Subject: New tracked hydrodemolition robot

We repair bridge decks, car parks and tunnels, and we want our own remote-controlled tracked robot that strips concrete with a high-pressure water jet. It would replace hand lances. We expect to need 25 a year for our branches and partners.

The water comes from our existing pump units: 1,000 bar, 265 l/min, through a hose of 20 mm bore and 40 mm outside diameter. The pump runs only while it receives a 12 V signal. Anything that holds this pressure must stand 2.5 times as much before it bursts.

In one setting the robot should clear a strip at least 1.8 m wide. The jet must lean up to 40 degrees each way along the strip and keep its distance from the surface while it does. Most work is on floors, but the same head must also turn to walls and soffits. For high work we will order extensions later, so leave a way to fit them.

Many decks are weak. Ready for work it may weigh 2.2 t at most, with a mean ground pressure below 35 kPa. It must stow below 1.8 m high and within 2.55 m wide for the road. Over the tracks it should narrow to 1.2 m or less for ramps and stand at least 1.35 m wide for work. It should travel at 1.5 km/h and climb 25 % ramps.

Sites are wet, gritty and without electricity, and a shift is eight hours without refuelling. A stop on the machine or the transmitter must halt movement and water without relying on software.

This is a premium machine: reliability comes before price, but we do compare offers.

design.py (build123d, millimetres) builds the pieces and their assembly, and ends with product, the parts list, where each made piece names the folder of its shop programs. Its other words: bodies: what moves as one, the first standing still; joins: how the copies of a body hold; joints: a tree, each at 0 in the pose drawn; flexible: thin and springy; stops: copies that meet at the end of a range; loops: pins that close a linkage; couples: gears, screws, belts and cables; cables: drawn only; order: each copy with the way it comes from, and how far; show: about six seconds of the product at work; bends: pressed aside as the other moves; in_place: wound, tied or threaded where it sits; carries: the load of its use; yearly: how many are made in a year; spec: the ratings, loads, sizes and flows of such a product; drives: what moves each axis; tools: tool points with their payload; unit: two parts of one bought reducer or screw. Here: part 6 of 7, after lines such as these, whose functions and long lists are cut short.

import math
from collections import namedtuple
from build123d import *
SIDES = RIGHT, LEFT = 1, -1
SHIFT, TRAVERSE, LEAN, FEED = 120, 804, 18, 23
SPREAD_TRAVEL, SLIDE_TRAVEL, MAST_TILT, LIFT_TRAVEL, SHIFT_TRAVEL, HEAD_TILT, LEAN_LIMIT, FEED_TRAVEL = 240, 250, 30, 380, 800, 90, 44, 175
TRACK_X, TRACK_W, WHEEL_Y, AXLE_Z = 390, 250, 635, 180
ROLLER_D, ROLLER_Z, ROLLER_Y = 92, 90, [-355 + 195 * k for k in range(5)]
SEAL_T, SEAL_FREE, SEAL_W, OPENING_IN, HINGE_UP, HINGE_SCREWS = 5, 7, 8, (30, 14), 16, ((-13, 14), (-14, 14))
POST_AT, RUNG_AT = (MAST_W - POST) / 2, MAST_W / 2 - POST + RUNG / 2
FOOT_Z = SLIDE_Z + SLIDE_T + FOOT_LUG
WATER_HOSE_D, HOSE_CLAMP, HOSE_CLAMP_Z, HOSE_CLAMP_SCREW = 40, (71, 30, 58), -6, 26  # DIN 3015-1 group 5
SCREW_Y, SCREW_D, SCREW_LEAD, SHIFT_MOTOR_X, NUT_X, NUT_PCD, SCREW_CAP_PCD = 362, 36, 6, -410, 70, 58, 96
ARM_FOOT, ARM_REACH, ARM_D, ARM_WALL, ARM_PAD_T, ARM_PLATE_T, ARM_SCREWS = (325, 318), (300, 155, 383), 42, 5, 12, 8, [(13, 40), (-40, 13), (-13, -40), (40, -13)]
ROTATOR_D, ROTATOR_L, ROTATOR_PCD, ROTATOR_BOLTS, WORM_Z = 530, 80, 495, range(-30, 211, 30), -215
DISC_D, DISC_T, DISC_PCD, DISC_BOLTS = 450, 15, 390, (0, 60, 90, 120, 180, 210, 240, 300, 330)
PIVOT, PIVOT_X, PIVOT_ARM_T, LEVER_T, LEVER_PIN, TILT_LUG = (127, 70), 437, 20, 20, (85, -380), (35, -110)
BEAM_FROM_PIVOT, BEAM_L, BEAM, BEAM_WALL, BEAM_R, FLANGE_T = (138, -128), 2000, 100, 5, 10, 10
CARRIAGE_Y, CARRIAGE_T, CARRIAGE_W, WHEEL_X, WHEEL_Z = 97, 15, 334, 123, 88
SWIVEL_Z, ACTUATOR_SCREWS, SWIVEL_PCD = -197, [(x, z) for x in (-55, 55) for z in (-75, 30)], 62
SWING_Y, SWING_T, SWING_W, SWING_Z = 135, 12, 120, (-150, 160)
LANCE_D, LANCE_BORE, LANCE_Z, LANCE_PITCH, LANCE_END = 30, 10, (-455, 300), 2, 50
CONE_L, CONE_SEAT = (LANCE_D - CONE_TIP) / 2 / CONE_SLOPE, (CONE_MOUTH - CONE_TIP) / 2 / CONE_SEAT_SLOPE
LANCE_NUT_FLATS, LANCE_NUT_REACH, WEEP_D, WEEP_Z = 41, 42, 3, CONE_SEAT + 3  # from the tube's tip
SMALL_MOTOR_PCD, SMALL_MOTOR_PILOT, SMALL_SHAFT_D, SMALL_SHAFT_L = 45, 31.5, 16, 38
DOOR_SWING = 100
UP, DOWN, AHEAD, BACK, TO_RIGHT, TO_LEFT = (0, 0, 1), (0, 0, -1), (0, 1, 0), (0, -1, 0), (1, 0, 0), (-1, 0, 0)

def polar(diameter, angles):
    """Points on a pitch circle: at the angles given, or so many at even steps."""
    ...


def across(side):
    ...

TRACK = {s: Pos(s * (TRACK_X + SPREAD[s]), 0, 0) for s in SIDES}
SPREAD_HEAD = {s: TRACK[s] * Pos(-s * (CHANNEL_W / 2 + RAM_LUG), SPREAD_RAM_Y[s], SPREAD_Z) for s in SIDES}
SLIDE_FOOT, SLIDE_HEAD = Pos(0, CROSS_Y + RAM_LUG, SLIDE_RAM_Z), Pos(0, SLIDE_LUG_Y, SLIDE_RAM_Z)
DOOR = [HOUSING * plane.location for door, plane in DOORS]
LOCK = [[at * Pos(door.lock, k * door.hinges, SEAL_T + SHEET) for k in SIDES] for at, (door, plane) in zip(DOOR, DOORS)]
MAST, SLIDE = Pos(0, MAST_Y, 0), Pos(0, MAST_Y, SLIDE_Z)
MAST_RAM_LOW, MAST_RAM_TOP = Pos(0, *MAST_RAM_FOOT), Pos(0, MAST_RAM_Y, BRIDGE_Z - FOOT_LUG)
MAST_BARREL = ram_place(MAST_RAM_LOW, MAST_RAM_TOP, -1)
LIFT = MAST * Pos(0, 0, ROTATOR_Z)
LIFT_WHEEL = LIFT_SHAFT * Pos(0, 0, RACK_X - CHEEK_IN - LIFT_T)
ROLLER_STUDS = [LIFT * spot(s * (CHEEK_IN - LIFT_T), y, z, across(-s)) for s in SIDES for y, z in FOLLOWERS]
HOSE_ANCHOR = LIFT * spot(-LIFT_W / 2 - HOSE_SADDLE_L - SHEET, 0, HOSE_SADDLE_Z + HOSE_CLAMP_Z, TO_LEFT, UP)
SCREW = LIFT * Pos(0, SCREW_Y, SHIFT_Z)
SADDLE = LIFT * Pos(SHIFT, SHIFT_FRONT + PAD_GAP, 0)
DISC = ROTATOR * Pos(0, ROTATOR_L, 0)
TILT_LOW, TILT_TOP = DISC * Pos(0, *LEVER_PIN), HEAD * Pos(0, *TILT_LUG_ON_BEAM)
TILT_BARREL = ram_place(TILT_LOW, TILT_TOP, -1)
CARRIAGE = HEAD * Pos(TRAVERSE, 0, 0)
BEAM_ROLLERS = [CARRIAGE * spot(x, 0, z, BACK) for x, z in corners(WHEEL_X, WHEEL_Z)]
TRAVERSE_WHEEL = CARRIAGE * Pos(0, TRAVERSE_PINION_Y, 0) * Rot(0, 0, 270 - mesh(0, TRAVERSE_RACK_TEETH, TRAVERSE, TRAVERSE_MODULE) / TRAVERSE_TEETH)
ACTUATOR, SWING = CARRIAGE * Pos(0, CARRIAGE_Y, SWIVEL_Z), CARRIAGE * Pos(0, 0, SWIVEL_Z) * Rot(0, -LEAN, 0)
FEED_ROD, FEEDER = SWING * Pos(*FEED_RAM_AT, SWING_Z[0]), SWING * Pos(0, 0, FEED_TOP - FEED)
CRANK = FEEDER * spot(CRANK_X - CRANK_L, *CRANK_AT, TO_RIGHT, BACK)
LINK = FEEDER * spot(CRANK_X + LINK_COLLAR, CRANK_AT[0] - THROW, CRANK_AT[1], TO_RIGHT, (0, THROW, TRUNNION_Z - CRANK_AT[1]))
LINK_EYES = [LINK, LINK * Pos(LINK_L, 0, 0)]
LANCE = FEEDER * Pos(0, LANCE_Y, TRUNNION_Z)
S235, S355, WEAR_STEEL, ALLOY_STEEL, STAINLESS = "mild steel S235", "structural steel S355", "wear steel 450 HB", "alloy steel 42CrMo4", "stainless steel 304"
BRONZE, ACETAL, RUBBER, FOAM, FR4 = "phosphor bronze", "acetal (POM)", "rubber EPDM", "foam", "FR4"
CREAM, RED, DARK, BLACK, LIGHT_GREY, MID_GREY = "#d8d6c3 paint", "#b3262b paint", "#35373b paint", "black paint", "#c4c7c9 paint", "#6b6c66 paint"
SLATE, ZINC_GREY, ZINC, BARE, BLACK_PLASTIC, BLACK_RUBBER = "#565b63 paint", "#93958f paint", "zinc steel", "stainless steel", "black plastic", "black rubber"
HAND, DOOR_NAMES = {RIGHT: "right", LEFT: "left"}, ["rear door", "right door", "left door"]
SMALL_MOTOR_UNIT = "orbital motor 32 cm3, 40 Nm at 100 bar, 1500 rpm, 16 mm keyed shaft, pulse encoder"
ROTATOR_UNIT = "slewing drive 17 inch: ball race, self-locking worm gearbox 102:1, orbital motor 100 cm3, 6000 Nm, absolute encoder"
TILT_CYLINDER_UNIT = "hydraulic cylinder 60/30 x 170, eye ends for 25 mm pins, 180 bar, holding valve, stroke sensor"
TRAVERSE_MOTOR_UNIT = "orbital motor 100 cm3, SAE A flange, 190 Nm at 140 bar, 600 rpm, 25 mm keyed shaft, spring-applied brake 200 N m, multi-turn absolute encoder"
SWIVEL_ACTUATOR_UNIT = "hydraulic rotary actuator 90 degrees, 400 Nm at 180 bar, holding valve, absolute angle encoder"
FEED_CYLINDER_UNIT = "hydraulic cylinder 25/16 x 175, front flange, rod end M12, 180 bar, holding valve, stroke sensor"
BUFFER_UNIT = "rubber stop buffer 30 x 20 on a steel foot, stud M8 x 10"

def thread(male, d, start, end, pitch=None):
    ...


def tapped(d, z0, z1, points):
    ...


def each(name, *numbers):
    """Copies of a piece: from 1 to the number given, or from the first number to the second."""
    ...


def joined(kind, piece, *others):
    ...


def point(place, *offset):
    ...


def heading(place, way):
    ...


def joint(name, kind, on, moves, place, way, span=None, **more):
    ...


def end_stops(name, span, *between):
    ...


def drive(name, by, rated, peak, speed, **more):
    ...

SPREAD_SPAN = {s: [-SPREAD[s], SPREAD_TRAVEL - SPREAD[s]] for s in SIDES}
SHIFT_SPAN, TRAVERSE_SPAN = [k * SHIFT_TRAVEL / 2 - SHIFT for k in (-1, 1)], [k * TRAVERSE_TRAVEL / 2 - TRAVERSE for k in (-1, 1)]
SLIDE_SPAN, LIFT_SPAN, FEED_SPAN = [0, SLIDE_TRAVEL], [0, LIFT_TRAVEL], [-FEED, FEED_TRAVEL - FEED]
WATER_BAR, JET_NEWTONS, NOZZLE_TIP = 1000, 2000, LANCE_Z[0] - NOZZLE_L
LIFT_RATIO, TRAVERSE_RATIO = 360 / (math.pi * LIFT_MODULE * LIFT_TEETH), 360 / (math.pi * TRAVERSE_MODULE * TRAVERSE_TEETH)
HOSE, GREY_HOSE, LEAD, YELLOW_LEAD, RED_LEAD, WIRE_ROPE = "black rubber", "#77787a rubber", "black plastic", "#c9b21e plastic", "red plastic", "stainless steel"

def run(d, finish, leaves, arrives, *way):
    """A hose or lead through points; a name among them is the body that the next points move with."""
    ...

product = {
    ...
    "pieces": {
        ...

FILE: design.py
        "Buffer foot": {"bought": BUFFER_UNIT, "finish": "zinc steel", "grams": 15, "threads": [thread(True, 8, (0, 0, 0), (0, 0, -FLANGE_T))]},
        "Buffer rubber": {"bought": BUFFER_UNIT, "finish": BLACK_RUBBER, "material": "rubber", "grams": 15},
        "Screw end support": {"bought": "flanged support unit for a 25 mm screw journal, paired angular contact bearings", "finish": "#c9a11c paint", "grams": 1150},
        "Support cap": {"bought": "end cap for the flanged support unit", "finish": "#c9a11c paint", "grams": 250},
        "Water swivel": {"bought": "high-pressure water swivel DN20, 1500 bar", "finish": "stainless steel", "grams": 7500, "threads": tapped(8, 0, 14, ARM_SCREWS)},
        "Rotator housing": {"bought": ROTATOR_UNIT, "finish": DARK, "grams": 52000},
        "Rotator ring": {"bought": ROTATOR_UNIT, "finish": DARK, "grams": 24000,
            "threads": [thread(False, 12, (x, ROTATOR_L, z), (x, ROTATOR_L - 22, z)) for x, z in polar(DISC_PCD, DISC_BOLTS)]},
        "Tilt cylinder barrel": {"bought": TILT_CYLINDER_UNIT, "finish": BLACK, "grams": 4500},
        "Tilt cylinder rod": {"bought": TILT_CYLINDER_UNIT, "finish": "chrome", "grams": 2500},
        "Pivot bush": {"bought": "wrapped plain bush 25 x 28 x 20, bronze, PTFE-lined, runs dry", "finish": "bronze", "material": "phosphor bronze", "grams": 21},
        "Circlip 20": {"bought": "shaft circlip DIN 471 20 x 1.2, groove 19 x 1.3, stainless", "finish": "stainless steel", "material": "stainless spring steel 301",
            "flexible": True, "grams": 1.3},
        "Circlip 25": {"bought": "shaft circlip DIN 471 25 x 1.2, groove 23.9 x 1.3, stainless", "finish": "stainless steel", "material": "stainless spring steel 301",
            "flexible": True, "grams": 1.9},
        "Axle shim": {"bought": "shim washer 17 x 50 x 1, stainless, stocked from 0.2 to 2 thick", "finish": "stainless steel", "material": STAINLESS, "grams": 14},
        "Traverse motor": {"bought": TRAVERSE_MOTOR_UNIT, "finish": MID_GREY, "grams": 9000},
        "Traverse motor shaft": {"bought": TRAVERSE_MOTOR_UNIT, "finish": "steel", "grams": 400},
        "Swivel actuator": {"bought": SWIVEL_ACTUATOR_UNIT, "finish": MID_GREY, "grams": 17000,
            "threads": [thread(False, 10, (x, 0, z), (x, -20, z)) for x, z in ACTUATOR_SCREWS]},
        "Swivel output": {"bought": SWIVEL_ACTUATOR_UNIT, "finish": "stainless steel", "material": STAINLESS, "grams": 3500,
            "threads": [thread(False, 10, (x, SWING_Y - CARRIAGE_Y, z), (x, SWING_Y - CARRIAGE_Y - 18, z)) for x, z in polar(SWIVEL_PCD, range(45, 360, 90))]},
        "Feed cylinder barrel": {"bought": FEED_CYLINDER_UNIT, "finish": "stainless steel", "grams": 1500},
        "Feed cylinder rod": {"bought": FEED_CYLINDER_UNIT, "finish": "chrome", "grams": 630, "threads": [thread(True, 12, (0, 0, 0), (0, 0, -SWING_T - 17))]},
        "Oscillator motor": {"bought": SMALL_MOTOR_UNIT, "finish": BLACK, "grams": 2100, "threads": tapped(6, 0, 12, polar(SMALL_MOTOR_PCD, 3))},
        "Oscillator motor shaft": {"bought": SMALL_MOTOR_UNIT, "finish": "steel", "grams": 120},
        "Link washer": {"bought": "thick washer 8.4 x 16 x 3, stainless", "finish": "stainless steel", "material": STAINLESS, "grams": 3.5},
        "Trunnion bush": {"bought": "flanged plain bush 20 x 23 x 11.5, plastic", "finish": BLACK_PLASTIC, "material": ACETAL, "grams": 3},
        "Lance collar": {"bought": "slit clamp collar 30 x 54 x 15 with its M6 screw, stainless", "finish": "stainless steel", "material": STAINLESS, "grams": 180},
        "Nozzle": {"bought": "ceramic water jet nozzle 3.6 mm, 60 degree seat, 3000 bar", "finish": "stainless steel", "grams": 100},
        "Nozzle nut": {"bought": "nozzle union nut M30 x 2 with weep hole, stainless, 1500 bar", "finish": "stainless steel", "grams": 440,
            "threads": [thread(False, LANCE_D, (0, 0, CONE_SEAT), (0, 0, LANCE_NUT_REACH), LANCE_PITCH)]},
        "Lance coupling": {"bought": "high-pressure hose coupling DN20, 60 degree seat, swivel nut M30 x 2 with weep hole, 1500 bar", "finish": "stainless steel", "grams": 1030,
            "threads": [thread(False, LANCE_D, (0, 0, -CONE_SEAT), (0, 0, -LANCE_NUT_REACH), LANCE_PITCH)]},
    },
    "bodies": {
        "chassis": ["Centre frame-1"],
        "right track": ["Right track channel-1", *each("Idler guide", 2), *each("Roller rail", 2), "Track end plate-1", "Drive ring-1", *each("Drive gusset", 2), "Tensioner stop-1",
            *each("Spread tube", 2), *each("Ram lug", 7, 8), "Track hatch-1", *each("Hatch screw, thread lock", 2), "Travel motor-1", *each("Drive screw, thread lock", 8), *each("Roller shaft", 5),
            *each("Roller screw, thread lock", 10), "Idler axle-1", "Idler yoke-1", "Track tensioner-1", *each("Yoke screw, thread lock", 3), "Tensioner nut-1", "Rubber track-1",
            "Spread cylinder rod-1", "Small ram pin-3", "Circlip 20-3"],
        "left track": ["Left track channel-1", *each("Idler guide", 3, 4), *each("Roller rail", 3, 4), "Track end plate-2", "Drive ring-2", *each("Drive gusset", 3, 4), "Tensioner stop-2",
            *each("Spread tube", 3, 4), *each("Ram lug", 9, 10), "Track hatch-2", *each("Hatch screw, thread lock", 3, 4), "Travel motor-2", *each("Drive screw, thread lock", 9, 16),
            *each("Roller shaft", 6, 10), *each("Roller screw, thread lock", 11, 20), "Idler axle-2", "Idler yoke-2", "Track tensioner-2", *each("Yoke screw, thread lock", 4, 6), "Tensioner nut-2",
            "Rubber track-2", "Spread cylinder rod-2", "Small ram pin-4", "Circlip 20-4"],
        "right sprocket": ["Travel hub-1", "Sprocket-1", *each("Sprocket screw, thread lock", 9)],
        "left sprocket": ["Travel hub-2", "Sprocket-2", *each("Sprocket screw, thread lock", 10, 18)],
        "right roller 1": ["Track roller-1"],
        "right roller 2": ["Track roller-2"],
        "right roller 3": ["Track roller-3"],
        "right roller 4": ["Track roller-4"],
        "right roller 5": ["Track roller-5"],
        "left roller 1": ["Track roller-6"],
        "left roller 2": ["Track roller-7"],
        "left roller 3": ["Track roller-8"],
        "left roller 4": ["Track roller-9"],
        "left roller 5": ["Track roller-10"],
        "right idler": ["Idler-1"],
        "left idler": ["Idler-2"],
        "rear door": ["Rear door-1", *each("Hinge leaf", 2), *each("Hinge screw", 13, 16), *each("Clinch nut", 13, 16), *each("Lock body", 2), *each("Lock nut", 2)],
        "right door": ["Right corner door-1", *each("Hinge leaf", 3, 4), *each("Hinge screw", 17, 20), *each("Clinch nut", 17, 20), *each("Lock body", 3, 4),
            *each("Lock nut", 3, 4)],
        "left door": ["Left corner door-1", *each("Hinge leaf", 5, 6), *each("Hinge screw", 21, 24), *each("Clinch nut", 21, 24), *each("Lock body", 5, 6),
            *each("Lock nut", 5, 7), "Stop button-1", "Stop contacts-1"],
        "rear door lock 1": ["Lock wing-1", "Lock cam-1"],
        "rear door lock 2": ["Lock wing-2", "Lock cam-2"],
        "right door lock 1": ["Lock wing-3", "Lock cam-3"],
        "right door lock 2": ["Lock wing-4", "Lock cam-4"],
        "left door lock 1": ["Lock wing-5", "Lock cam-5"],
        "left door lock 2": ["Lock wing-6", "Lock cam-6"],
        "slide": ["Slide grommet-1", "Mast slide-1", *each("Slide lug", 2), *each("Mast rest", 2), *each("Mast lug", 6), *each("Wear pad", 8), *each("Side pad", 8), "Small ram pin-6",
            "Large ram pin-1", *each("Pivot pin", 2), "Circlip 20-6", "Circlip 25-1", *each("Circlip 25", 4, 5)],
        "slide barrel": ["Slide cylinder barrel-1"],
        "slide rod": ["Slide cylinder rod-1"],
        "mast": [*each("Mast post", 4), *each("Mast shoe", 4), *each("Mast tongue", 4), *each("Mast spigot", 4), *each("Mast rung", 12), *each("Mast joint rung", 4),
            *each("Mast sleeve", 8), "Mast bridge-1", *each("Mast lug", 7, 8), "Mast rack-1", *each("Mast top post", 4), *each("Mast tie", 6), "Mast top rack-1",
            *each("Stop tie", 2), *each("Lift stop", 2), *each("Stop screw, thread lock", 4), *each("Lift rest", 2), *each("Rack seat", 5), *each("Seat screw, thread lock", 10),
            *each("Mast washer", 8), *each("Mast bolt", 4), *each("Mast nut", 4), "Large ram pin-2", *each("Pivot bush", 2), "Circlip 25-2"],
        "mast barrel": ["Mast cylinder barrel-1"],
        "mast rod": ["Mast cylinder rod-1"],
        "lift": ["Lift front-1", "Right lift cheek-1", "Left lift cheek-1", "Lift back-1", *each("Wear pad", 9, 16), *each("Pad shim", 8), *each("Follower boss", 8),
            "End switch-1", *each("Switch nut", 2), *each("Guide roller stud", 8), *each("Guide roller nut", 8), "Lift gearbox-1", *each("Gearbox screw", 4), "Lift cover-1",
            *each("Lift cover side", 2), *each("Hose saddle", 2), *each("Hose saddle end", 2), *each("Lift cover screw, thread lock", 10), *each("Shift tube", 2), "Hose arm pad-1",
            *each("Shift bar", 2), *each("Shift end", 2), "Shift motor plate-1", "Shift motor-1", *each("Motor screw, thread lock", 3), "Screw end support-1", "Support cap-1",
            *each("Support screw", 4), *each("Hose arm plate", 2), "Hose arm-1", *each("Arm screw", 4), "Water swivel-1", *each("Swivel screw", 4),
            *each("Stop lug", 2), "Hose clamp-1", *each("Hose clamp screw", 2), *each("Hose clamp nut", 2)],
        "guide roller 1": ["Guide roller-1"],
        "guide roller 2": ["Guide roller-2"],
        "guide roller 3": ["Guide roller-3"],
        "guide roller 4": ["Guide roller-4"],
        "guide roller 5": ["Guide roller-5"],
        "guide roller 6": ["Guide roller-6"],
        "guide roller 7": ["Guide roller-7"],
        "guide roller 8": ["Guide roller-8"],
        "lift pinion": ["Lift gearbox shaft-1", "Lift pinion-1", "Pinion set screw, thread lock-1"],
        "traverse pinion": ["Pinion set screw, thread lock-2", "Traverse motor shaft-1", "Traverse pinion-1"],
        "lead screw": ["Shift motor shaft-1", "Lead screw-1", "Shaft set screw, thread lock-1", "Journal nut, thread lock-1"],
        "feed slide": [*each("Motor screw, thread lock", 4, 6), "Feed slide-1", *each("Lance fork", 2), "Feed bracket-1", *each("Feed gib", 2), *each("Gib screw, thread lock", 6),
            "Feed cylinder barrel-1", *each("Feed screw, thread lock", 2), "Oscillator motor-1", *each("Trunnion bush", 2), "Feed liner-1", *each("Grease nipple", 5, 6)],
        "saddle": ["Lead nut-1", *each("Lead nut screw, thread lock", 4), "Saddle-1", "Nut bracket-1", *each("Saddle block", 2), *each("Saddle keeper", 2), *each("Wear pad", 17, 28),
            *each("Pad shim", 9, 16), *each("Saddle screw, thread lock", 8), "Rotator housing-1", *each("Rotator bolt, thread lock", 9)],
        "rotator": ["Rotator ring-1", "Rotator disc-1", "Cross tube-1", *each("Pivot lug", 4), *each("Tilt lever", 2), *each("Disc bolt, thread lock", 9), "Lever pin-1",
            *each("Pivot pin", 3, 4), *each("Circlip 25", 6, 8)],
        "tilt barrel": ["Tilt cylinder barrel-1"],
        "tilt rod": ["Tilt cylinder rod-1"],
        "head": ["Large ram pin-3", *each("Pivot bush", 3, 4), "Circlip 25-3", "Beam-1", *each("Beam diaphragm", 3), *each("Beam arm", 2), *each("Tilt lug", 2), "Beam rack-1", *each("Beam flange", 2),
            *each("Hood end", 2), "Hood rear-1", "Hood front-1", *each("Hood bolt, thread lock", 6), *each("Side cover rim", 2), "Right side cover-1", "Left side cover-1",
            *each("Side cover tab", 4), *each("Side cover screw, thread lock", 4), "Rear skirt-1", "Front skirt-1", *each("Side skirt", 2), *each("Long clamp strip", 4),
            *each("Side clamp strip", 2), *each("Skirt screw", 24), *each("Slot lip", 2), *each("Lip screw, thread lock", 16), "Rack ledge-1", *each("Rack screw, thread lock", 11),
            *each("Buffer foot", 2), *each("Buffer rubber", 2)],
        "carriage": ["Carriage plate-1", "Motor shelf-1", *each("Axle shim", 4), *each("Roller axle", 4), *each("Roller bearing inner ring", 8), *each("Circlip 25", 9, 12),
            *each("Axle bolt, thread lock", 4), "Traverse motor-1", *each("Motor washer", 2), *each("Traverse motor screw, thread lock", 2), "Swivel actuator-1", *each("Actuator screw, thread lock", 4)],
        "beam roller 1": ["Beam roller-1", *each("Roller bearing outer ring", 2)],
        "beam roller 2": ["Beam roller-2", *each("Roller bearing outer ring", 3, 4)],
        "beam roller 3": ["Beam roller-3", *each("Roller bearing outer ring", 5, 6)],
        "beam roller 4": ["Beam roller-4", *each("Roller bearing outer ring", 7, 8)],
        "swing": ["Swivel output-1", "Swing plate-1", "Feed anchor-1", *each("Swing screw, thread lock", 4), "Feed cylinder rod-1", "Feed rod nut-1"],
        "eccentric": ["Oscillator motor shaft-1", "Eccentric-1", "Eccentric set screw, thread lock-1", "Link bearing inner ring-1", "Link sleeve-1", "Link washer-1", "Link screw, thread lock-1"],
        "link": ["Oscillator link-1", *each("Link bearing outer ring", 2)],
        "lance": ["Link bearing inner ring-2", "Link sleeve-2", "Link washer-2", "Link screw, thread lock-2", "Lance holder-1", "Holder lever-1", *each("Trunnion", 2),
            *each("Trunnion bolt, thread lock", 2), "Lance-1", "Lance collar-1", *each("Lance clamp screw, thread lock", 2), "Nozzle-1", "Nozzle nut-1", "Lance coupling-1"],
    },
    "joins": [  # steel is MAG welded, stainless steel and aluminium TIG welded
        *joined("weld", "Centre frame-1", *each("Frame sleeve", 4), *each("Ram lug", 4), "Frame nose-1", "Frame tail-1", "Frame cross plate-1", *each("Frame top rail", 2),
            *each("Outrigger", 4)),
        *joined("weld", "Frame nose-1", *each("Frame top rail", 2), *each("Pad bearer", 2), *each("Lashing lug", 2)),
        *joined("weld", "Frame tail-1", *each("Frame top rail", 2), *each("Lashing lug", 3, 4)),
        *joined("weld", "Frame cross plate-1", *each("Ram lug", 5, 6), *each("Frame top rail", 2)),
        *joined("weld", "Frame top rail-1", "Pad bearer-1"),
        *joined("weld", "Frame top rail-2", "Pad bearer-2"),
        *joined("weld", "Right track channel-1", "Tensioner stop-1", *each("Idler guide", 2), *each("Roller rail", 2), "Track end plate-1", *each("Ram lug", 7, 8), *each("Spread tube", 2)),
        *joined("weld", "Left track channel-1", "Tensioner stop-2", *each("Idler guide", 3, 4), *each("Roller rail", 3, 4), "Track end plate-2", *each("Ram lug", 9, 10), *each("Spread tube", 3, 4)),
        *joined("weld", "Track end plate-1", *each("Roller rail", 2), "Drive ring-1", *each("Drive gusset", 2)),
        *joined("weld", "Track end plate-2", *each("Roller rail", 3, 4), "Drive ring-2", *each("Drive gusset", 3, 4)),
        *joined("weld", "Drive ring-1", *each("Drive gusset", 2)),
        *joined("weld", "Drive ring-2", *each("Drive gusset", 3, 4)),
        *joined("weld", "Tensioner stop-1", *each("Roller rail", 2)),
        *joined("weld", "Tensioner stop-2", *each("Roller rail", 3, 4)),
        *joined("weld", "Cabinet floor-1", *each("Corner facet", 2)),
        *joined("weld", "Rear wall-1", "Rear apron-1", *each("Corner facet", 2), "Bulkhead-1"),
        *joined("weld", "Rear apron-1", *each("Corner facet", 2), "Cabinet floor-1"),
        *joined("weld", "Engine cover-1", "Right cover side-1", "Left cover side-1"),
        *joined("weld", "Tail flange-1", "Tail pipe-1"),
        *joined("weld", "Tank back-1", "Tank spacer-1"),
        *joined("weld", "Tank back-2", "Tank spacer-2"),
        *joined("weld", "Tank front-1", "Tank back-1", *each("Tank foot", 2), *each("Tank boss", 2), "Tank boss-5", "Filler neck-1"),
        *joined("weld", "Tank front-2", "Tank back-2", *each("Tank foot", 3, 4), *each("Tank boss", 3, 4), "Tank boss-6", "Filler neck-2"),
        *joined("weld", "Mast slide-1", *each("Slide lug", 2), *each("Mast rest", 2), *each("Mast lug", 6)),
        *joined("weld", "Mast post-1", "Mast joint rung-1", "Mast rung-1", *each("Mast rung", 4, 5), "Mast rung-8", "Mast rung-10", "Mast shoe-1", "Mast spigot-1",
            "Mast bridge-1"),
        *joined("weld", "Mast post-2", "Mast joint rung-2", "Mast rung-2", "Mast rung-4", "Mast rung-6", "Mast rung-8", "Mast rung-10", "Mast shoe-2", "Mast spigot-2"),
        *joined("weld", "Mast post-3", "Mast joint rung-1", "Mast rung-1", "Mast rung-3", "Mast rung-5", "Mast rung-7", "Mast rung-9", "Mast shoe-3", "Mast spigot-3",
            "Mast bridge-1"),
        *joined("weld", "Mast post-4", "Mast joint rung-2", *each("Mast rung", 2, 3), *each("Mast rung", 6, 7), "Mast rung-9", "Mast shoe-4", "Mast spigot-4",
            *each("Rack seat", 4)),
        *joined("weld", "Mast shoe-1", "Mast tongue-1"),
        *joined("weld", "Mast shoe-2", "Mast tongue-2"),
        *joined("weld", "Mast shoe-3", "Mast tongue-3"),
        *joined("weld", "Mast shoe-4", "Mast tongue-4"),
        *joined("weld", "Mast rung-1", *each("Mast rung", 3, 4)),
        *joined("weld", "Mast rung-2", *each("Mast rung", 3, 4)),
        *joined("weld", "Mast rung-5", *each("Mast rung", 7, 8)),
        *joined("weld", "Mast rung-6", *each("Mast rung", 7, 8)),
        *joined("weld", "Mast joint rung-1", *each("Mast rung", 9, 10), *each("Mast sleeve", 2)),
        *joined("weld", "Mast joint rung-2", *each("Mast rung", 9, 10), *each("Mast sleeve", 3, 4)),
        *joined("weld", "Mast joint rung-3", *each("Mast rung", 11, 12), *each("Mast sleeve", 5, 6)),
        *joined("weld", "Mast joint rung-4", *each("Mast rung", 11, 12), *each("Mast sleeve", 7, 8), "Mast top post-2", "Mast top post-4"),
        *joined("weld", "Mast bridge-1", *each("Mast rung", 9, 10), *each("Mast lug", 7, 8)),
        *joined("weld", "Mast top post-1", "Mast joint rung-3", "Mast rung-12", "Mast tie-1", "Stop tie-2", "Mast tie-3", "Mast tie-6"),
        *joined("weld", "Mast top post-2", "Mast rung-12", "Mast tie-2", "Stop tie-2", "Mast tie-4", "Mast tie-6"),
        *joined("weld", "Mast top post-3", "Mast joint rung-3", "Mast rung-11", "Mast tie-1", "Stop tie-1", "Mast tie-3", "Mast tie-5"),
        *joined("weld", "Mast top post-4", "Mast rung-11", "Mast tie-2", "Stop tie-1", *each("Mast tie", 4, 5), "Rack seat-5"),
        *joined("weld", "Mast rung-3", "Lift rest-1"),
        *joined("weld", "Mast rung-4", "Lift rest-2"),
        *joined("weld", "Right lift cheek-1", "Lift front-1", *each("Follower boss", 4), "Lift back-1", "Stop lug-2"),
        *joined("weld", "Left lift cheek-1", "Lift front-1", *each("Follower boss", 5, 8), "Lift back-1", "Stop lug-1"),
        *joined("weld", "Lift front-1", *each("Shift tube", 2)),  # along both corners of each tube
        *joined("weld", "Lift cover-1", *each("Lift cover side", 2)),
        *joined("weld", "Hose saddle-1", "Lift cover side-1", "Hose saddle end-1"),
        *joined("weld", "Hose saddle-2", "Lift cover side-2", "Hose saddle end-2"),
        *joined("weld", "Shift tube-1", "Shift motor plate-1", "Shift bar-2", *each("Shift end", 2)),
        *joined("weld", "Shift tube-2", "Shift motor plate-1", "Shift bar-1", *each("Shift end", 2), "Hose arm pad-1"),
        *joined("weld", "Shift bar-1", *each("Shift end", 2)),
        *joined("weld", "Shift bar-2", *each("Shift end", 2)),
        *joined("weld", "Hose arm-1", *each("Hose arm plate", 2)),
        *joined("weld", "Saddle-1", "Nut bracket-1"),
        *joined("weld", "Rotator disc-1", *each("Tilt lever", 2)),
        *joined("weld", "Cross tube-1", *each("Pivot lug", 4), "Rotator disc-1", *each("Tilt lever", 2)),
        *joined("weld", "Beam-1", *each("Beam diaphragm", 3)),  # plug welds, ground flush
        *joined("weld", "Beam-1", *each("Beam arm", 2), *each("Tilt lug", 2), "Rack ledge-1", *each("Beam flange", 2)),
        *joined("weld", "Hood end-1", "Hood rear-1", "Hood front-1"),
        *joined("weld", "Hood end-2", "Hood rear-1", "Hood front-1"),
        *joined("weld", "Side cover rim-1", "Right side cover-1", *each("Side cover tab", 2)),
        *joined("weld", "Side cover rim-2", "Left side cover-1", *each("Side cover tab", 3, 4)),
        *joined("weld", "Carriage plate-1", "Motor shelf-1"),
        *joined("weld", "Swing plate-1", "Feed anchor-1"),
        *joined("weld", "Feed slide-1", *each("Lance fork", 2), "Feed bracket-1"),
        *joined("weld", "Lance holder-1", "Holder lever-1"),
        *joined("press", "Ram lug-1", "Small ram pin-1"),
        *joined("press", "Ram lug-3", "Small ram pin-2"),
        *joined("press", "Ram lug-5", "Small ram pin-5"),
        *joined("press", "Battery box-1", *each("Clinch nut", 36, 43)),
        *joined("press", "Ram lug-7", "Small ram pin-3"),
        *joined("press", "Ram lug-9", "Small ram pin-4"),
        *joined("press", "Bulkhead-1", *each("Clinch nut", 25, 28), *each("Clinch nut", 59, 68), *each("Standoff", 6)),
        *joined("press", "Cabinet floor-1", *each("Clinch nut", 34, 35)),
        *joined("press", "Rear wall-1", *each("Clinch nut", 12), *each("Clinch nut", 29, 33)),
        *joined("press", "Rear door-1", *each("Clinch nut", 13, 16)),
        *joined("press", "Right corner door-1", *each("Clinch nut", 17, 20)),
        *joined("press", "Left corner door-1", *each("Clinch nut", 21, 24)),
        *joined("press", "Right cover side-1", *each("Clinch nut", 44, 47), *each("Clinch nut", 52, 53), *each("Clinch nut", 56, 58)),
        *joined("press", "Left cover side-1", *each("Clinch nut", 48, 51), *each("Clinch nut", 54, 55)),
        *joined("press", "Mast slide-1", *each("Wear pad", 8), *each("Side pad", 8)),
        *joined("press", "Slide lug-1", "Small ram pin-6"),
        *joined("press", "Mast lug-1", "Pivot pin-1"),
        *joined("press", "Mast lug-4", "Pivot pin-2"),
        *joined("press", "Mast lug-5", "Large ram pin-1"),
        *joined("press", "Mast tongue-1", "Pivot bush-1"),
        *joined("press", "Mast tongue-3", "Pivot bush-2"),
        *joined("press", "Mast lug-7", "Large ram pin-2"),
        *joined("press", "Right lift cheek-1", *each("Wear pad", 9, 12)),
        *joined("press", "Left lift cheek-1", *each("Wear pad", 13, 16)),
        *joined("press", "Saddle-1", *each("Wear pad", 17, 20)),
        *joined("press", "Saddle block-1", *each("Wear pad", 21, 22)),
        *joined("press", "Saddle block-2", *each("Wear pad", 23, 24)),
        *joined("press", "Saddle keeper-1", *each("Wear pad", 25, 26)),
        *joined("press", "Saddle keeper-2", *each("Wear pad", 27, 28)),
        *joined("press", "Pivot lug-1", "Pivot pin-3"),
        *joined("press", "Pivot lug-4", "Pivot pin-4"),
        *joined("press", "Tilt lever-1", "Lever pin-1"),
        *joined("press", "Beam arm-1", "Pivot bush-3"),
        *joined("press", "Beam arm-2", "Pivot bush-4"),
        *joined("press", "Tilt lug-1", "Large ram pin-3"),
        *joined("press", "Beam roller-1", *each("Roller bearing outer ring", 2)),
        *joined("press", "Beam roller-2", *each("Roller bearing outer ring", 3, 4)),
        *joined("press", "Beam roller-3", *each("Roller bearing outer ring", 5, 6)),
        *joined("press", "Beam roller-4", *each("Roller bearing outer ring", 7, 8)),
        *joined("press", "Lance fork-1", "Trunnion bush-1"),
        *joined("press", "Lance fork-2", "Trunnion bush-2"),
        *joined("press", "Oscillator link-1", *each("Link bearing outer ring", 2)),
        *joined("glue", "Rear wall-1", "Rear door seal-1", *each("Corner door seal", 2)),
        *joined("snap", "Centre frame-1", *each("Hose grommet", 2)),
        *joined("snap", "Frame tail-1", "Earth lead grommet-1"),
        *joined("snap", "Deck-1", *each("Hose grommet", 3, 4)),
        *joined("snap", "Battery box-1", "Lead grommet-3"),
        *joined("snap", "Bulkhead-1", "Loom grommet-1"),
        *joined("snap", "Cabinet floor-1", "Battery lead grommet-1"),
        *joined("snap", "Manifold plate-1", "Lead grommet-1"),
        *joined("snap", "Manifold plate-2", "Lead grommet-2"),
        *joined("snap", "Mast slide-1", "Slide grommet-1"),
        *joined("snap", "Engine cover-1", *each("Filler cover", 2)),
        *joined("snap", "Small ram pin-1", "Circlip 20-1"),
        *joined("snap", "Small ram pin-2", "Circlip 20-2"),
        *joined("snap", "Small ram pin-3", "Circlip 20-3"),
        *joined("snap", "Small ram pin-4", "Circlip 20-4"),
        *joined("snap", "Small ram pin-5", "Circlip 20-5"),
        *joined("snap", "Small ram pin-6", "Circlip 20-6"),
        *joined("snap", "Large ram pin-1", "Circlip 25-1"),
        *joined("snap", "Large ram pin-2", "Circlip 25-2"),
        *joined("snap", "Large ram pin-3", "Circlip 25-3"),
        *joined("snap", "Lever pin-1", "Circlip 25-8"),
        *joined("snap", "Pivot pin-1", "Circlip 25-4"),
        *joined("snap", "Pivot pin-2", "Circlip 25-5"),
        *joined("snap", "Pivot pin-3", "Circlip 25-6"),
        *joined("snap", "Pivot pin-4", "Circlip 25-7"),
        *joined("clamp", "Lance-1", "Lance collar-1"),
    ],
    "joints": [
        *[joint(f"{HAND[s]} spread", "slide", "chassis", f"{HAND[s]} track", SPREAD_HEAD[s], across(s), SPREAD_SPAN[s]) for s in SIDES],

        *[joint(f"{HAND[s]} drive", "hinge", f"{HAND[s]} track", f"{HAND[s]} sprocket", TRACK[s] * Pos(0, -WHEEL_Y, AXLE_Z), TO_LEFT) for s in SIDES],
        *[joint(f"{HAND[s]} idler", "hinge", f"{HAND[s]} track", f"{HAND[s]} idler", TRACK[s] * Pos(0, WHEEL_Y, AXLE_Z), TO_LEFT) for s in SIDES],
        *[joint(f"{HAND[s]} roller {n}", "hinge", f"{HAND[s]} track", f"{HAND[s]} roller {n}", TRACK[s] * Pos(0, y, ROLLER_Z), TO_LEFT) for s in SIDES for n, y in enumerate(ROLLER_Y, 1)],
        joint("mast slide", "slide", "chassis", "slide", SLIDE_HEAD, AHEAD, SLIDE_SPAN),
        joint("slide cylinder swing", "hinge", "chassis", "slide barrel", SLIDE_FOOT, TO_RIGHT),
        joint("slide cylinder stroke", "slide", "slide barrel", "slide rod", SLIDE_FOOT, AHEAD),
        joint("mast tilt", "hinge", "slide", "mast", MAST * Pos(0, POST_AT, FOOT_Z), TO_LEFT, [0, MAST_TILT], after={"lift": LIFT_TRAVEL, "head tilt": HEAD_TILT},
              holds_by=["Mast cylinder barrel-1", "Mast cylinder rod-1"]),  # the holding valve shuts the oil in
        joint("mast cylinder swing", "hinge", "slide", "mast barrel", MAST_RAM_LOW, TO_LEFT),
        joint("mast cylinder stroke", "slide", "mast barrel", "mast rod", MAST_BARREL, TO_RIGHT),
        joint("lift", "slide", "mast", "lift", LIFT, UP, LIFT_SPAN),
        joint("lift pinion", "hinge", "lift", "lift pinion", LIFT_WHEEL, DOWN),
        *[joint(f"guide roller {n}", "hinge", "lift", f"guide roller {n}", at, UP) for n, at in enumerate(ROLLER_STUDS, 1)],
        joint("side shift", "slide", "lift", "saddle", SADDLE, TO_RIGHT, SHIFT_SPAN),
        joint("lead screw", "hinge", "lift", "lead screw", SCREW, TO_RIGHT),
        # With its skirts the head sweeps a radius of 1381: on this short mast the controller stops it above the floor, and the whole turn needs a mast section
        joint("rotation", "hinge", "saddle", "rotator", DISC, AHEAD, [-180, 180], after={"lift": LIFT_TRAVEL, "traverse": -TRAVERSE}),
        joint("head tilt", "hinge", "rotator", "head", DISC * Pos(0, *PIVOT), TO_RIGHT, [0, HEAD_TILT]),
        joint("tilt cylinder swing", "hinge", "rotator", "tilt barrel", TILT_LOW, TO_RIGHT),
        joint("tilt cylinder stroke", "slide", "tilt barrel", "tilt rod", TILT_BARREL, TO_RIGHT),
        joint("traverse", "slide", "head", "carriage", CARRIAGE, TO_RIGHT, TRAVERSE_SPAN),
        joint("traverse pinion", "hinge", "carriage", "traverse pinion", TRAVERSE_WHEEL, UP),
        *[joint(f"beam roller {n}", "hinge", "carriage", f"beam roller {n}", at, UP) for n, at in enumerate(BEAM_ROLLERS, 1)],
        # Beyond 10 degrees of lean the controller ends the traverse before its buffers, by 40 at 30 degrees and 200 at 44, so that nozzle nut,
        # oscillator motor and feed cylinder clear the hood's ends
        joint("attack angle", "hinge", "carriage", "swing", SWING, BACK, [-LEAN_LIMIT - LEAN, LEAN_LIMIT - LEAN], after={"traverse": -TRAVERSE}),
        joint("lance feed", "slide", "swing", "feed slide", FEEDER, DOWN, FEED_SPAN, after={"traverse": -TRAVERSE, "attack angle": LEAN_LIMIT - LEAN}),
        joint("oscillator", "hinge", "feed slide", "eccentric", CRANK, UP),
        joint("oscillator link", "hinge", "eccentric", "link", LINK, UP),
        joint("oscillation", "hinge", "feed slide", "lance", LANCE, TO_RIGHT),
        *[joint(name, "hinge", "chassis", name, at * Pos(0, 0, HINGE_UP), BACK, [0, DOOR_SWING], holds_by="hand", after={f"{name} lock {n}": 90 for n in (1, 2)}) for name, at in zip(DOOR_NAMES, DOOR)],
        *[joint(f"{name} lock {n}", "hinge", name, f"{name} lock {n}", at, way, [0, 90]) for name, locks in zip(DOOR_NAMES, LOCK) for n, at, way in zip((1, 2), locks, (DOWN, UP))],
    ],
    "stops": [
        *[stop for n, s in enumerate(SIDES, 1) for stop in end_stops(f"{HAND[s]} spread", SPREAD_SPAN[s], f"Spread cylinder rod-{n}", f"Spread cylinder barrel-{n}")],
        *end_stops("mast slide", SLIDE_SPAN, "Slide cylinder rod-1", "Slide cylinder barrel-1"),
        *end_stops("lance feed", FEED_SPAN, "Feed cylinder rod-1", "Feed cylinder barrel-1"),
        {"joint": "mast tilt", "at": 0, "between": ["Mast tongue-2", "Mast rest-1"]},
        {"joint": "mast tilt", "at": MAST_TILT, "between": ["Mast cylinder rod-1", "Mast cylinder barrel-1"]},
        {"joint": "lift", "at": 0, "between": ["Left lift cheek-1", "Lift rest-1"]},
        {"joint": "lift", "at": LIFT_TRAVEL, "between": ["Stop lug-1", "Lift stop-1"]},
        *[{"joint": "side shift", "at": end, "between": ["Saddle keeper-1", f"Shift end-{n}"]} for end, n in zip(SHIFT_SPAN, (2, 1))],
        *[{"joint": "traverse", "at": end, "between": ["Carriage plate-1", f"Beam flange-{n}"]} for end, n in zip(TRAVERSE_SPAN, (2, 1))],
    ],
    "bends": [[lip, "Lance-1"] for lip in each("Slot lip", 2)],
    "loops": [
        {"between": ["slide rod", "slide"], "at": point(SLIDE_HEAD), "axis": TO_RIGHT},
        {"between": ["mast rod", "mast"], "at": point(MAST_RAM_TOP), "axis": TO_RIGHT},
        {"between": ["tilt rod", "head"], "at": point(TILT_TOP), "axis": TO_RIGHT},
        {"between": ["link", "lance"], "at": point(LINK_EYES[1]), "axis": heading(LINK, UP)},
    ],
    "couples": [
        *[{"follows": f"{HAND[s]} idler", "drive": f"{HAND[s]} drive", "between": [f"Idler-{n}", f"Sprocket-{n}"], "belt": f"Rubber track-{n}"} for n, s in enumerate(SIDES, 1)],
        *[{"follows": f"{HAND[s]} roller {k}", "drive": f"{HAND[s]} drive", "between": [f"Track roller-{k + (n - 1) * len(ROLLER_Y)}", f"Sprocket-{n}"], "belt": f"Rubber track-{n}"}
          for n, s in enumerate(SIDES, 1) for k in range(1, len(ROLLER_Y) + 1)],
        *[{"follows": f"guide roller {n}", "drive": "lift", "between": [f"Guide roller-{n}", f"Mast post-{(n + 1) // 2}"], "friction": True} for n in range(1, 9)],
        {"follows": "lift pinion", "drive": "lift", "ratio": -LIFT_RATIO, "between": ["Lift pinion-1", "Mast rack-1"]},
        {"follows": "lead screw", "drive": "side shift", "ratio": -360 / SCREW_LEAD, "between": ["Lead screw-1", "Lead nut-1"], "unit": True},
        {"follows": "traverse pinion", "drive": "traverse", "ratio": -TRAVERSE_RATIO, "between": ["Traverse pinion-1", "Beam rack-1"]},
        *[{"follows": f"beam roller {n}", "drive": "traverse", "between": [f"Beam roller-{n}", "Beam-1"], "friction": True} for n in range(1, 5)],
    ],
    "drives": [
        *[drive(f"{HAND[s]} drive", [f"Travel motor-{n}", f"Travel hub-{n}"], 1500, 2000, 235) for n, s in enumerate(SIDES, 1)],
        *[drive(f"{HAND[s]} spread", [f"Spread cylinder barrel-{n}", f"Spread cylinder rod-{n}"], 18000, 20000, 30) for n, s in enumerate(SIDES, 1)],
        drive("mast slide", ["Slide cylinder barrel-1", "Slide cylinder rod-1"], 13000, 15000, 40),
        drive("mast tilt", ["Mast cylinder barrel-1", "Mast cylinder rod-1"], 6100, 6800, 3),
        drive("lift", ["Lift gearbox-1", "Lift gearbox shaft-1"], 10000, 11700, 50),
        drive("side shift", ["Shift motor-1", "Shift motor shaft-1"], 10000, 12000, 50),
        drive("rotation", ["Rotator housing-1", "Rotator ring-1"], 3000, 6000, 9),
        drive("head tilt", ["Tilt cylinder barrel-1", "Tilt cylinder rod-1"], 2200, 2450, 8),
        drive("traverse", ["Traverse motor-1", "Traverse motor shaft-1"], 3500, 5000, 500),
        drive("attack angle", ["Swivel actuator-1", "Swivel output-1"], 200, 400, 60),
        drive("lance feed", ["Feed cylinder barrel-1", "Feed cylinder rod-1"], 4000, 5200, 150),
        drive("oscillator", ["Oscillator motor-1", "Oscillator motor shaft-1"], 20, 40, 2160, brake=False),
    ],
    "tools": [{"on": "Nozzle-1", "at": point(LANCE, 0, 0, NOZZLE_TIP), "payload_kg": 0}],  # nothing is carried: the load is the jet's reaction
    "carries": [{"on": ["Nozzle-1"], "newtons": JET_NEWTONS, "way": heading(LANCE, UP)}],
    # Rails. Oil: pump on the diesel, 54 l/min at 180 to 200 bar, to both valve banks; back through the cooler and the filter.
    #   Each bank signals its highest load to the pump; a relief in each inlet and on each port limits the pressure.
    # Water: 1000 bar, 265 l/min from a separate pump unit, by the trailing hose, the swivel and the lance.
    # 12 V: battery 62 Ah; keyed isolator; from there the starter (200 A), the engine relay box, and through the main fuse 40 A the relay board.
    #   Engine relay box: start solenoid through fuse 30 A and a relay; glow plugs (27 A) through fuse 40 A and a relay; alternator (40 A) through fuse 60 A.
    #   F1 3 A   controller, radio receiver, encoders and stroke sensors, not switched; the controller drives relay coils only (K3, K4, K5, start, glow)
    #   F2 15 A  through K1 and K2 in series: valve banks (1.5 A a section, four at a time) and dump valve 2 A (J5, J6), fuel solenoid 1 A (J11), and through K5 the pump unit's run relay 0.2 A (J10)
    #   F3 10 A  through K3: oil cooler fan 7.5 A          F4 3 A  through K4: blue and amber beacon, 0.5 A each
    # Stop: the two contacts of the button and the receiver's two stop relays feed the coils of K1 and K2, a channel each. Either one, by copper alone,
    #   centres all valves, so that brakes and holding valves close, dumps the oil, stops the engine and drops the pump unit's run relay, which dumps the water.
    #   The controller turns the jet on and off by K5. It drops K5 at a stop or when the traverse stalls, and closes it only on a fresh start from the transmitter.
    # Right bank: right drive, right spread, mast slide, traverse, attack angle, lance feed, oscillator.
    # Left bank: left drive, left spread, mast tilt, lift, side shift, rotation, head tilt. Each has two hoses; brakes lift on motor pressure.
    # Each encoder, stroke sensor and the mast's end switch has a lead (12 V, 0 V, CAN) to the controller, by way of its valve bank's junction.
    #   Lift, side shift, rotation, traverse and attack angle read absolute, as the cylinders do, so no axis needs homing.
    "cables": [
        # Engine room
        run(32, HOSE, UP, AHEAD, "chassis", (290, -523, 557), (298, -471, 661), (300, -397, 680)),  # oil tank to pump
        run(13, HOSE, UP, (-0.3, -0.95, 0), "chassis", (240, -345, 736), (252, -392, 830), (322, -505, 925), (384, -553, 1030), (392, -575, 1096), (382, -606, 1122),
            (372, -632, 1126)),  # pump's case drain
        run(9, HOSE, AHEAD, DOWN, "chassis", (300, -325, 750), (307, -244, 731), (333, -200, 639), (340, -198, 530)),  # load signal from the right bank
        run(9, HOSE, AHEAD, DOWN, "chassis", (280, -325, 750), (263, -221, 754), (180, -136, 755), (0, -115, 756), (-200, -124, 736), (-321, -182, 638),
            (-340, -198, 530)),  # load signal from the left bank
        run(16, HOSE, AHEAD, DOWN, "chassis", (300, -293, 680), (304, -239, 664), (314, -203, 607), (318, -198, 542)),  # pump to right bank
        run(16, HOSE, AHEAD, DOWN, "chassis", (300, -293, 680), (280, -212, 690), (199, -135, 700), (0, -108, 703), (-198, -120, 695), (-301, -182, 627),
            (-318, -198, 542)),  # pump to left bank
        run(16, HOSE, UP, UP, "chassis", (362, -198, 542), (387, -198, 598), (421, -199, 637), (432, -200, 675)),  # right bank to oil cooler
        run(16, HOSE, UP, UP, "chassis", (-362, -198, 542), (-345, -180, 631), (-228, -104, 727), (0, -93, 737), (217, -100, 718), (324, -154, 629), (399, -226, 615),
            (432, -250, 675)),  # left bank to oil cooler
        run(16, HOSE, UP, TO_LEFT, "chassis", (432, -530, 1055), (436, -562, 1103), (446, -620, 1138), (430, -660, 1150), (393, -665, 1150)),  # oil cooler to return filter
        run(10, HOSE, AHEAD, BACK, "chassis", (-200, -512, 517), (-228, -440, 560), (-255, -336, 612), (-230, -195, 666), (-144, -143, 741), (-123, -176, 778),
            (-120, -210, 785)),  # fuel feed
        run(8, HOSE, UP, BACK, "chassis", (-150, -265, 980), (-182, -284, 1033), (-228, -405, 1074), (-168, -559, 1123), (-135, -645, 1130)),  # fuel return
        run(28, HOSE, UP, DOWN, "chassis", (-175, -420, 935), (-194, -428, 1060), (-295, -456, 1164), (-408, -476, 1131), (-432, -480, 1055)),  # coolant to radiator
        run(28, HOSE, DOWN, TO_RIGHT, "chassis", (-432, -480, 675), (-393, -472, 597), (-343, -463, 575), (-215, -445, 590)),  # coolant from radiator
        # Undercarriage and mast
        run(16, HOSE, UP, BACK, "chassis", (362, -422, 542), (324, -382, 609), (247, -284, 580), (173, -154, 534), (147, -127, 451), (115, -162, 343), (31, -277, 282),
            (-45, -420, 253), (28, -495, 231), "right track", (316, -479, 220), (409, -587, 198)),  # right travel motor
        run(16, HOSE, UP, BACK, "chassis", (318, -422, 542), (289, -389, 605), (225, -276, 586), (152, -154, 535), (126, -122, 441), (108, -153, 328), (36, -276, 267),
            (-44, -421, 236), (28, -495, 213), "right track", (315, -479, 196), (409, -587, 162)),  # right travel motor
        run(9, HOSE, TO_LEFT, BACK, "chassis", (295, -198, 520), (234, -176, 535), (174, -126, 522), (159, -109, 449), (135, -165, 330), (47, -283, 256),
            (-37, -418, 225), (35, -477, 225), "right track", (315, -459, 203), (384, -497, 182), (408, -587, 152)),  # right travel motor's case drain
        run(11, HOSE, UP, AHEAD, "chassis", (318, -390, 542), (284, -356, 600), (229, -244, 590), (157, -137, 538), (128, -109, 452), (84, -115, 346), (-53, -134, 248),
            (-109, -117, 187), (-118, -72, 172)),  # right spread cylinder
        run(11, HOSE, UP, AHEAD, "chassis", (362, -390, 542), (321, -352, 600), (220, -252, 607), (159, -137, 524), (147, -102, 454), (158, -122, 333),
            (186, -128, 230), (195, -60, 172)),  # right spread cylinder
        run(11, HOSE, UP, UP, "chassis", (318, -358, 542), (305, -354, 574), (274, -338, 595), (238, -238, 578), (154, -118, 531), (127, -95, 450), (110, -124, 338),
            (55, -208, 272), (0, -266, 343)),  # slide cylinder
        run(11, HOSE, UP, UP, "chassis", (362, -358, 542), (323, -328, 608), (234, -209, 606), (167, -111, 538), (138, -93, 447), (122, -78, 350), (52, 7, 285),
            (0, 47, 355)),  # slide cylinder
        run(6, YELLOW_LEAD, TO_LEFT, BACK, "chassis", (260, -198, 495), (215, -158, 517), (157, -136, 529), (111, -129, 447), (100, -158, 342), (7, -286, 256),
            (-65, -424, 227), (20, -506, 220), "right track", (330, -502, 195), (409, -587, 180)),  # right travel encoder
        run(6, YELLOW_LEAD, TO_LEFT, DOWN, "chassis", (260, -230, 495), (187, -210, 512), (154, -141, 521), (114, -107, 457), (104, -99, 398), (63, -103, 342),
            (-68, -72, 269), (-118, -62, 187)),  # right spread sensor
        run(6, YELLOW_LEAD, TO_LEFT, TO_LEFT, "chassis", (260, -262, 495), (193, -220, 503), (161, -151, 520), (116, -113, 455), (91, -157, 384), (64, -241, 357),
            (15, -266, 354)),  # slide sensor
        run(16, HOSE, UP, BACK, "chassis", (-362, -422, 542), (-323, -392, 613), (-236, -258, 590), (-175, -155, 536), (-149, -126, 450), (-115, -163, 344),
            (-27, -283, 298), (49, -414, 247), (-32, -476, 198), "left track", (-226, -481, 215), (-319, -587, 198)),  # left travel motor
        run(16, HOSE, UP, BACK, "chassis", (-318, -422, 542), (-290, -381, 607), (-231, -258, 570), (-148, -159, 537), (-119, -125, 427), (-115, -147, 335),
            (-45, -293, 273), (64, -412, 237), (-29, -503, 190), "left track", (-225, -492, 205), (-319, -587, 162)),  # left travel motor
        run(9, HOSE, TO_RIGHT, BACK, "chassis", (-295, -198, 520), (-234, -177, 534), (-174, -127, 520), (-159, -111, 450), (-136, -166, 331), (-46, -278, 248),
            (33, -414, 217), (-40, -468, 212), "left track", (-224, -463, 209), (-287, -497, 181), (-318, -587, 152)),  # left travel motor's case drain
        run(11, HOSE, UP, AHEAD, "chassis", (-318, -390, 542), (-265, -365, 602), (-235, -233, 573), (-162, -127, 556), (-123, -113, 451), (-105, -107, 339),
            (61, 6, 240), (115, 32, 183), (118, 73, 172)),  # left spread cylinder
        run(11, HOSE, UP, AHEAD, "chassis", (-362, -390, 542), (-321, -361, 613), (-236, -235, 595), (-162, -141, 544), (-143, -115, 454), (-158, -107, 333),
            (-189, 11, 217), (-195, 85, 172)),  # left spread cylinder
        run(11, HOSE, UP, (0, -0.98, 0.19), "chassis", (-362, -358, 542), (-318, -329, 617), (-233, -207, 606), (-170, -115, 535), (-145, -96, 451), (-124, -57, 343),
            (-116, 196, 259), (-81, 476, 276), "slide", (-16, 445, 350), (11, 341, 431), (8, 325, 499), "mast barrel", (2, 303, 571), (0, 252, 600)),  # mast cylinder
        run(11, HOSE, UP, (0, -0.98, 0.19), "chassis", (-318, -358, 542), (-293, -321, 597), (-255, -242, 596), (-140, -122, 542), (-118, -95, 436), (-122, -61, 328),
            (-108, 208, 249), (-81, 480, 261), "slide", (-11, 444, 335), (-3, 337, 423), (-4, 311, 499), "mast barrel", (-1, 288, 540), (0, 246, 564)),  # mast cylinder
        run(6, YELLOW_LEAD, TO_RIGHT, BACK, "chassis", (-260, -198, 495), (-207, -139, 514), (-161, -137, 522), (-110, -118, 453), (-99, -162, 342), (-18, -288, 251),
            (76, -419, 209), (-15, -508, 229), "left track", (-243, -511, 206), (-319, -587, 180)),  # left travel encoder
        run(6, YELLOW_LEAD, TO_RIGHT, DOWN, "chassis", (-260, -230, 495), (-204, -204, 518), (-156, -147, 519), (-115, -113, 457), (-67, -106, 345), (76, 74, 274),
            (118, 83, 187)),  # left spread sensor
        run(6, YELLOW_LEAD, TO_RIGHT, TO_RIGHT, "chassis", (-260, -262, 495), (-204, -219, 511), (-163, -156, 516), (-114, -107, 449), (-91, -64, 359), (-94, 201, 275),
            (-70, 467, 290), "slide", (-27, 424, 359), (-17, 322, 433), (-32, 306, 513), "mast barrel", (-50, 255, 573), (-15, 239, 584)),  # mast tilt sensor
        # From the valve banks through the bulkhead unions into the sleeves
        run(11, HOSE, UP, AHEAD, "chassis", (362, -230, 542), (388, -219, 596), (428, -175, 580), (414, -155, 533), (377, -143, 506), (350, -99, 500)),  # right bank, section 7
        run(11, HOSE, AHEAD, AHEAD, "chassis", (350, -55, 500), (352, 90, 498)),  # into its sleeve
        run(11, HOSE, UP, AHEAD, "chassis", (362, -262, 542), (369, -207, 594), (365, -165, 577), (350, -99, 534)),  # right bank, section 6
        run(11, HOSE, AHEAD, AHEAD, "chassis", (350, -55, 534), (368, 90, 498)),  # into its sleeve
        run(11, HOSE, UP, AHEAD, "chassis", (362, -294, 542), (359, -249, 612), (351, -158, 586), (350, -99, 568)),  # right bank, section 5
        run(11, HOSE, AHEAD, AHEAD, "chassis", (350, -55, 568), (352, 90, 512)),  # into its sleeve
        run(11, HOSE, UP, AHEAD, "chassis", (362, -326, 542), (363, -280, 626), (357, -164, 623), (350, -99, 602)),  # right bank, section 4
        run(11, HOSE, AHEAD, AHEAD, "chassis", (350, -55, 602), (368, 90, 512)),  # into its sleeve
        run(11, HOSE, UP, AHEAD, "chassis", (318, -230, 542), (297, -215, 600), (257, -172, 586), (263, -151, 543), (295, -134, 509), (310, -99, 500)),  # right bank, section 7
        run(11, HOSE, AHEAD, AHEAD, "chassis", (310, -55, 500), (308, 90, 498)),  # into its sleeve
        run(11, HOSE, UP, AHEAD, "chassis", (318, -262, 542), (305, -219, 600), (299, -173, 586), (310, -99, 534)),  # right bank, section 6
        run(11, HOSE, AHEAD, AHEAD, "chassis", (310, -55, 534), (292, 90, 498)),  # into its sleeve
        run(11, HOSE, UP, AHEAD, "chassis", (318, -294, 542), (307, -254, 617), (299, -161, 593), (310, -99, 568)),  # right bank, section 5
        run(11, HOSE, AHEAD, AHEAD, "chassis", (310, -55, 568), (308, 90, 512)),  # into its sleeve
        run(11, HOSE, UP, AHEAD, "chassis", (318, -326, 542), (326, -279, 627), (318, -160, 617), (310, -99, 602)),  # right bank, section 4
        run(11, HOSE, AHEAD, AHEAD, "chassis", (310, -55, 602), (292, 90, 512)),  # into its sleeve
        run(8, YELLOW_LEAD, TO_RIGHT, AHEAD, "chassis", (420, -198, 495), (460, -154, 538), (410, -136, 609), (346, -115, 634), (328, -76, 638), (345, -30, 640),
            (419, 10, 619), (470, 71, 541), (469, 172, 557), (466, 216, 660), (462, 129, 692), (440, 28, 601), (384, 34, 521), (360, 90, 505)),  # sensor cable into the outer sleeve
        run(8, YELLOW_LEAD, TO_RIGHT, AHEAD, "chassis", (420, -230, 495), (447, -221, 505), (455, -189, 552), (415, -148, 625), (355, -116, 643), (334, -76, 634),
            (362, -19, 645), (456, 91, 591), (479, 216, 540), (469, 299, 540), (447, 287, 606), (370, 120, 612), (315, 20, 561), (290, 41, 516), (300, 90, 505)),  # sensor cable into the inner sleeve
        run(11, HOSE, UP, AHEAD, "chassis", (-362, -230, 542), (-376, -220, 603), (-430, -170, 592), (-420, -152, 541), (-370, -138, 506), (-350, -99, 500)),  # left bank, section 7
        run(11, HOSE, AHEAD, AHEAD, "chassis", (-350, -55, 500), (-352, 90, 498)),  # into its sleeve
        run(11, HOSE, UP, AHEAD, "chassis", (-362, -262, 542), (-371, -210, 600), (-367, -172, 587), (-350, -99, 534)),  # left bank, section 6
        run(11, HOSE, AHEAD, AHEAD, "chassis", (-350, -55, 534), (-368, 90, 498)),  # into its sleeve
        run(11, HOSE, UP, AHEAD, "chassis", (-362, -294, 542), (-351, -252, 611), (-342, -163, 586), (-350, -99, 568)),  # left bank, section 5
        run(11, HOSE, AHEAD, AHEAD, "chassis", (-350, -55, 568), (-352, 90, 512)),  # into its sleeve
        run(11, HOSE, UP, AHEAD, "chassis", (-362, -326, 542), (-365, -278, 626), (-359, -161, 618), (-350, -99, 602)),  # left bank, section 4
        run(11, HOSE, AHEAD, AHEAD, "chassis", (-350, -55, 602), (-368, 90, 512)),  # into its sleeve
        run(11, HOSE, UP, AHEAD, "chassis", (-318, -230, 542), (-293, -209, 590), (-269, -173, 576), (-275, -150, 535), (-291, -139, 514), (-310, -99, 500)),  # left bank, section 7
        run(11, HOSE, AHEAD, AHEAD, "chassis", (-310, -55, 500), (-308, 90, 498)),  # into its sleeve
        run(11, HOSE, UP, AHEAD, "chassis", (-318, -262, 542), (-306, -218, 594), (-298, -168, 579), (-310, -99, 534)),  # left bank, section 6
        run(11, HOSE, AHEAD, AHEAD, "chassis", (-310, -55, 534), (-292, 90, 498)),  # into its sleeve
        run(11, HOSE, UP, AHEAD, "chassis", (-318, -294, 542), (-325, -248, 615), (-321, -161, 591), (-310, -99, 568)),  # left bank, section 5
        run(11, HOSE, AHEAD, AHEAD, "chassis", (-310, -55, 568), (-308, 90, 512)),  # into its sleeve
        run(11, HOSE, UP, AHEAD, "chassis", (-318, -326, 542), (-320, -279, 624), (-316, -162, 616), (-310, -99, 602)),  # left bank, section 4
        run(11, HOSE, AHEAD, AHEAD, "chassis", (-310, -55, 602), (-292, 90, 512)),  # into its sleeve
        run(8, YELLOW_LEAD, TO_LEFT, AHEAD, "chassis", (-420, -198, 495), (-461, -155, 531), (-410, -136, 610), (-346, -115, 634), (-328, -76, 638), (-345, -30, 640),
            (-419, 10, 619), (-470, 71, 541), (-469, 172, 557), (-466, 216, 660), (-462, 129, 692), (-440, 28, 601), (-384, 34, 521), (-360, 90, 505)),  # sensor cable into the outer sleeve
        run(8, YELLOW_LEAD, TO_LEFT, AHEAD, "chassis", (-420, -230, 495), (-445, -226, 503), (-456, -196, 546), (-415, -147, 625), (-351, -111, 643), (-335, -84, 636),
            (-361, -20, 645), (-454, 91, 591), (-480, 216, 538), (-471, 299, 540), (-435, 285, 596), (-381, 120, 603), (-314, 17, 560), (-289, 41, 515),
            (-300, 90, 505)),  # sensor cable into the inner sleeve
        run(44, HOSE, AHEAD, (0.75, 0.15, 0.65), "chassis", (300, 90, 505), (300, 301, 511), "lift", (300, 452, 705), (300, 462, 1072), (296, 417, 1215),
            (297, 255, 1291), (297, 107, 1227), (298, 40, 1060), (319, 54, 829), (322, 251, 642), (345, 461, 828), (346, 472, 1077), (346, 408, 1216), (345, 255, 1291),
            (343, 105, 1233), (343, 51, 1064), (339, 67, 910), (336, 251, 726), (342, 449, 854), (391, 510, 1059), (485, 608, 1216), (585, 643, 1322)),  # traverse and attack angle, up the arm
        run(44, HOSE, AHEAD, (0.86, 0.51, 0), "chassis", (360, 90, 505), (465, 277, 495), (610, 399, 560), "lift", (650, 440, 700), (590, 446, 830), (471, 463, 949),
            (393, 409, 1218), (395, 255, 1288), (395, 110, 1225), (395, 10, 1060), (419, 24, 790), (419, 250, 600), (443, 453, 791), (446, 470, 1076), (446, 409, 1216),
            (443, 255, 1289), (443, 110, 1225), (443, 21, 1059), (422, 25, 746), (419, 104, 622), (418, 249, 569), (421, 349, 621), (416, 418, 721), (338, 435, 998),
            (322, 570, 1220), (405, 702, 1337), (545, 815, 1362)),  # lance feed and oscillator
        run(44, HOSE, AHEAD, UP, "chassis", (-300, 90, 505), (-301, 299, 517), "lift", (-297, 451, 701), (-294, 462, 1069), (-294, 416, 1216), (-295, 255, 1293),
            (-296, 109, 1227), (-299, 38, 1063), (-317, 51, 830), (-323, 251, 641), (-344, 462, 828), (-347, 471, 1079), (-346, 407, 1217), (-345, 255, 1295),
            (-344, 111, 1240), (-343, 41, 1056), (-344, 37, 779), (-336, 65, 651), (-300, 155, 568), (-245, 282, 590), (-221, 340, 720)),  # lift and side shift
        run(44, HOSE, AHEAD, UP, "chassis", (-360, 90, 505), (-385, 300, 517), "lift", (-396, 452, 706), (-391, 462, 1072), (-393, 417, 1215), (-395, 254, 1293),
            (-395, 106, 1227), (-391, 13, 1058), (-386, 45, 765), (-317, 226, 564), (-239, 391, 605), (-221, 440, 740)),  # rotation and head tilt
        # Water hose, DN20
        run(WATER_HOSE_D, GREY_HOSE, (0.3, 0.95, 0), AHEAD, "chassis", (-1050, -1150, 20), (-910, -750, 70), (-770, -420, 430), (-610, -215, 820), "lift", (-520, -20, 1140),
            point(HOSE_ANCHOR, 0, 0, HOSE_CLAMP[2] / 2)),  # from the pump unit to the clamp
        run(WATER_HOSE_D, GREY_HOSE, AHEAD, TO_RIGHT, "lift", point(HOSE_ANCHOR, 0, 0, HOSE_CLAMP[2] / 2), (-485, 450, 1240), (-270, 600, 1275), (110, 630, 1305), (300, 675, 1410),
            (425, 719, 1482), (510, 728, 1495)),  # and on to the swivel
        run(44, HOSE, TO_RIGHT, (0.31, 0, -0.95), "lift", (709, 728, 1415), (885, 768, 1342), (943, 912, 1224), (843, 1137, 1184), (727, 1300, 1170), (631, 1474, 1161),
            (586, 1669, 1167), (558, 1865, 1190), "lance", (419, 1999, 1217), (225, 1979, 1204), (123, 1822, 1152), (186, 1642, 1115), (333, 1506, 1114), (484, 1378, 1084),
            (664, 1307, 1047), (797, 1312, 897)),  # swivel to lance: 3 m in a burst sleeve, bent to R220 at least
        # Whip checks of steel rope hold each hose end if its fitting parts
        run(5, WIRE_ROPE, (-0.9, 0, 0.44), (-0.95, -0.1, 0.3), "lift", (571, 728, 1420), (495, 723, 1446), (425, 719, 1462)),
        run(5, WIRE_ROPE, TO_RIGHT, (0.95, 0.1, 0.3), "lift", (679, 728, 1370), (745, 732, 1364), (805, 738, 1376)),
        run(5, WIRE_ROPE, (-0.3, 0.5, 0.8), (-0.6, -0.3, 0.75), "lance", point(LANCE, 0, LANCE_D / 2, LANCE_Z[1] - LANCE_END - 8), (792, 1350, 895), (742, 1332, 990)),
        # Out of the sleeves to the lift, side shift, rotator and head tilt
        run(11, HOSE, UP, BACK, "lift", (-213, 332, 720), (-211, 295, 950), (-216, 244, 1124), (-221, 181, 1155)),  # lift motor
        run(11, HOSE, UP, AHEAD, "lift", (-213, 348, 720), (-200, 396, 801), (-207, 507, 811), (-271, 547, 813), (-403, 531, 819), (-424, 533, 818), (-466, 587, 812)),  # shift motor
        run(11, HOSE, UP, TO_RIGHT, "lift", (-213, 432, 740), (-211, 370, 809), (-198, 325, 735), (-206, 415, 628), (-380, 534, 570), (-520, 660, 550), "saddle",
            (-400, 765, 520), (-180, 760, 520)),  # rotator motor
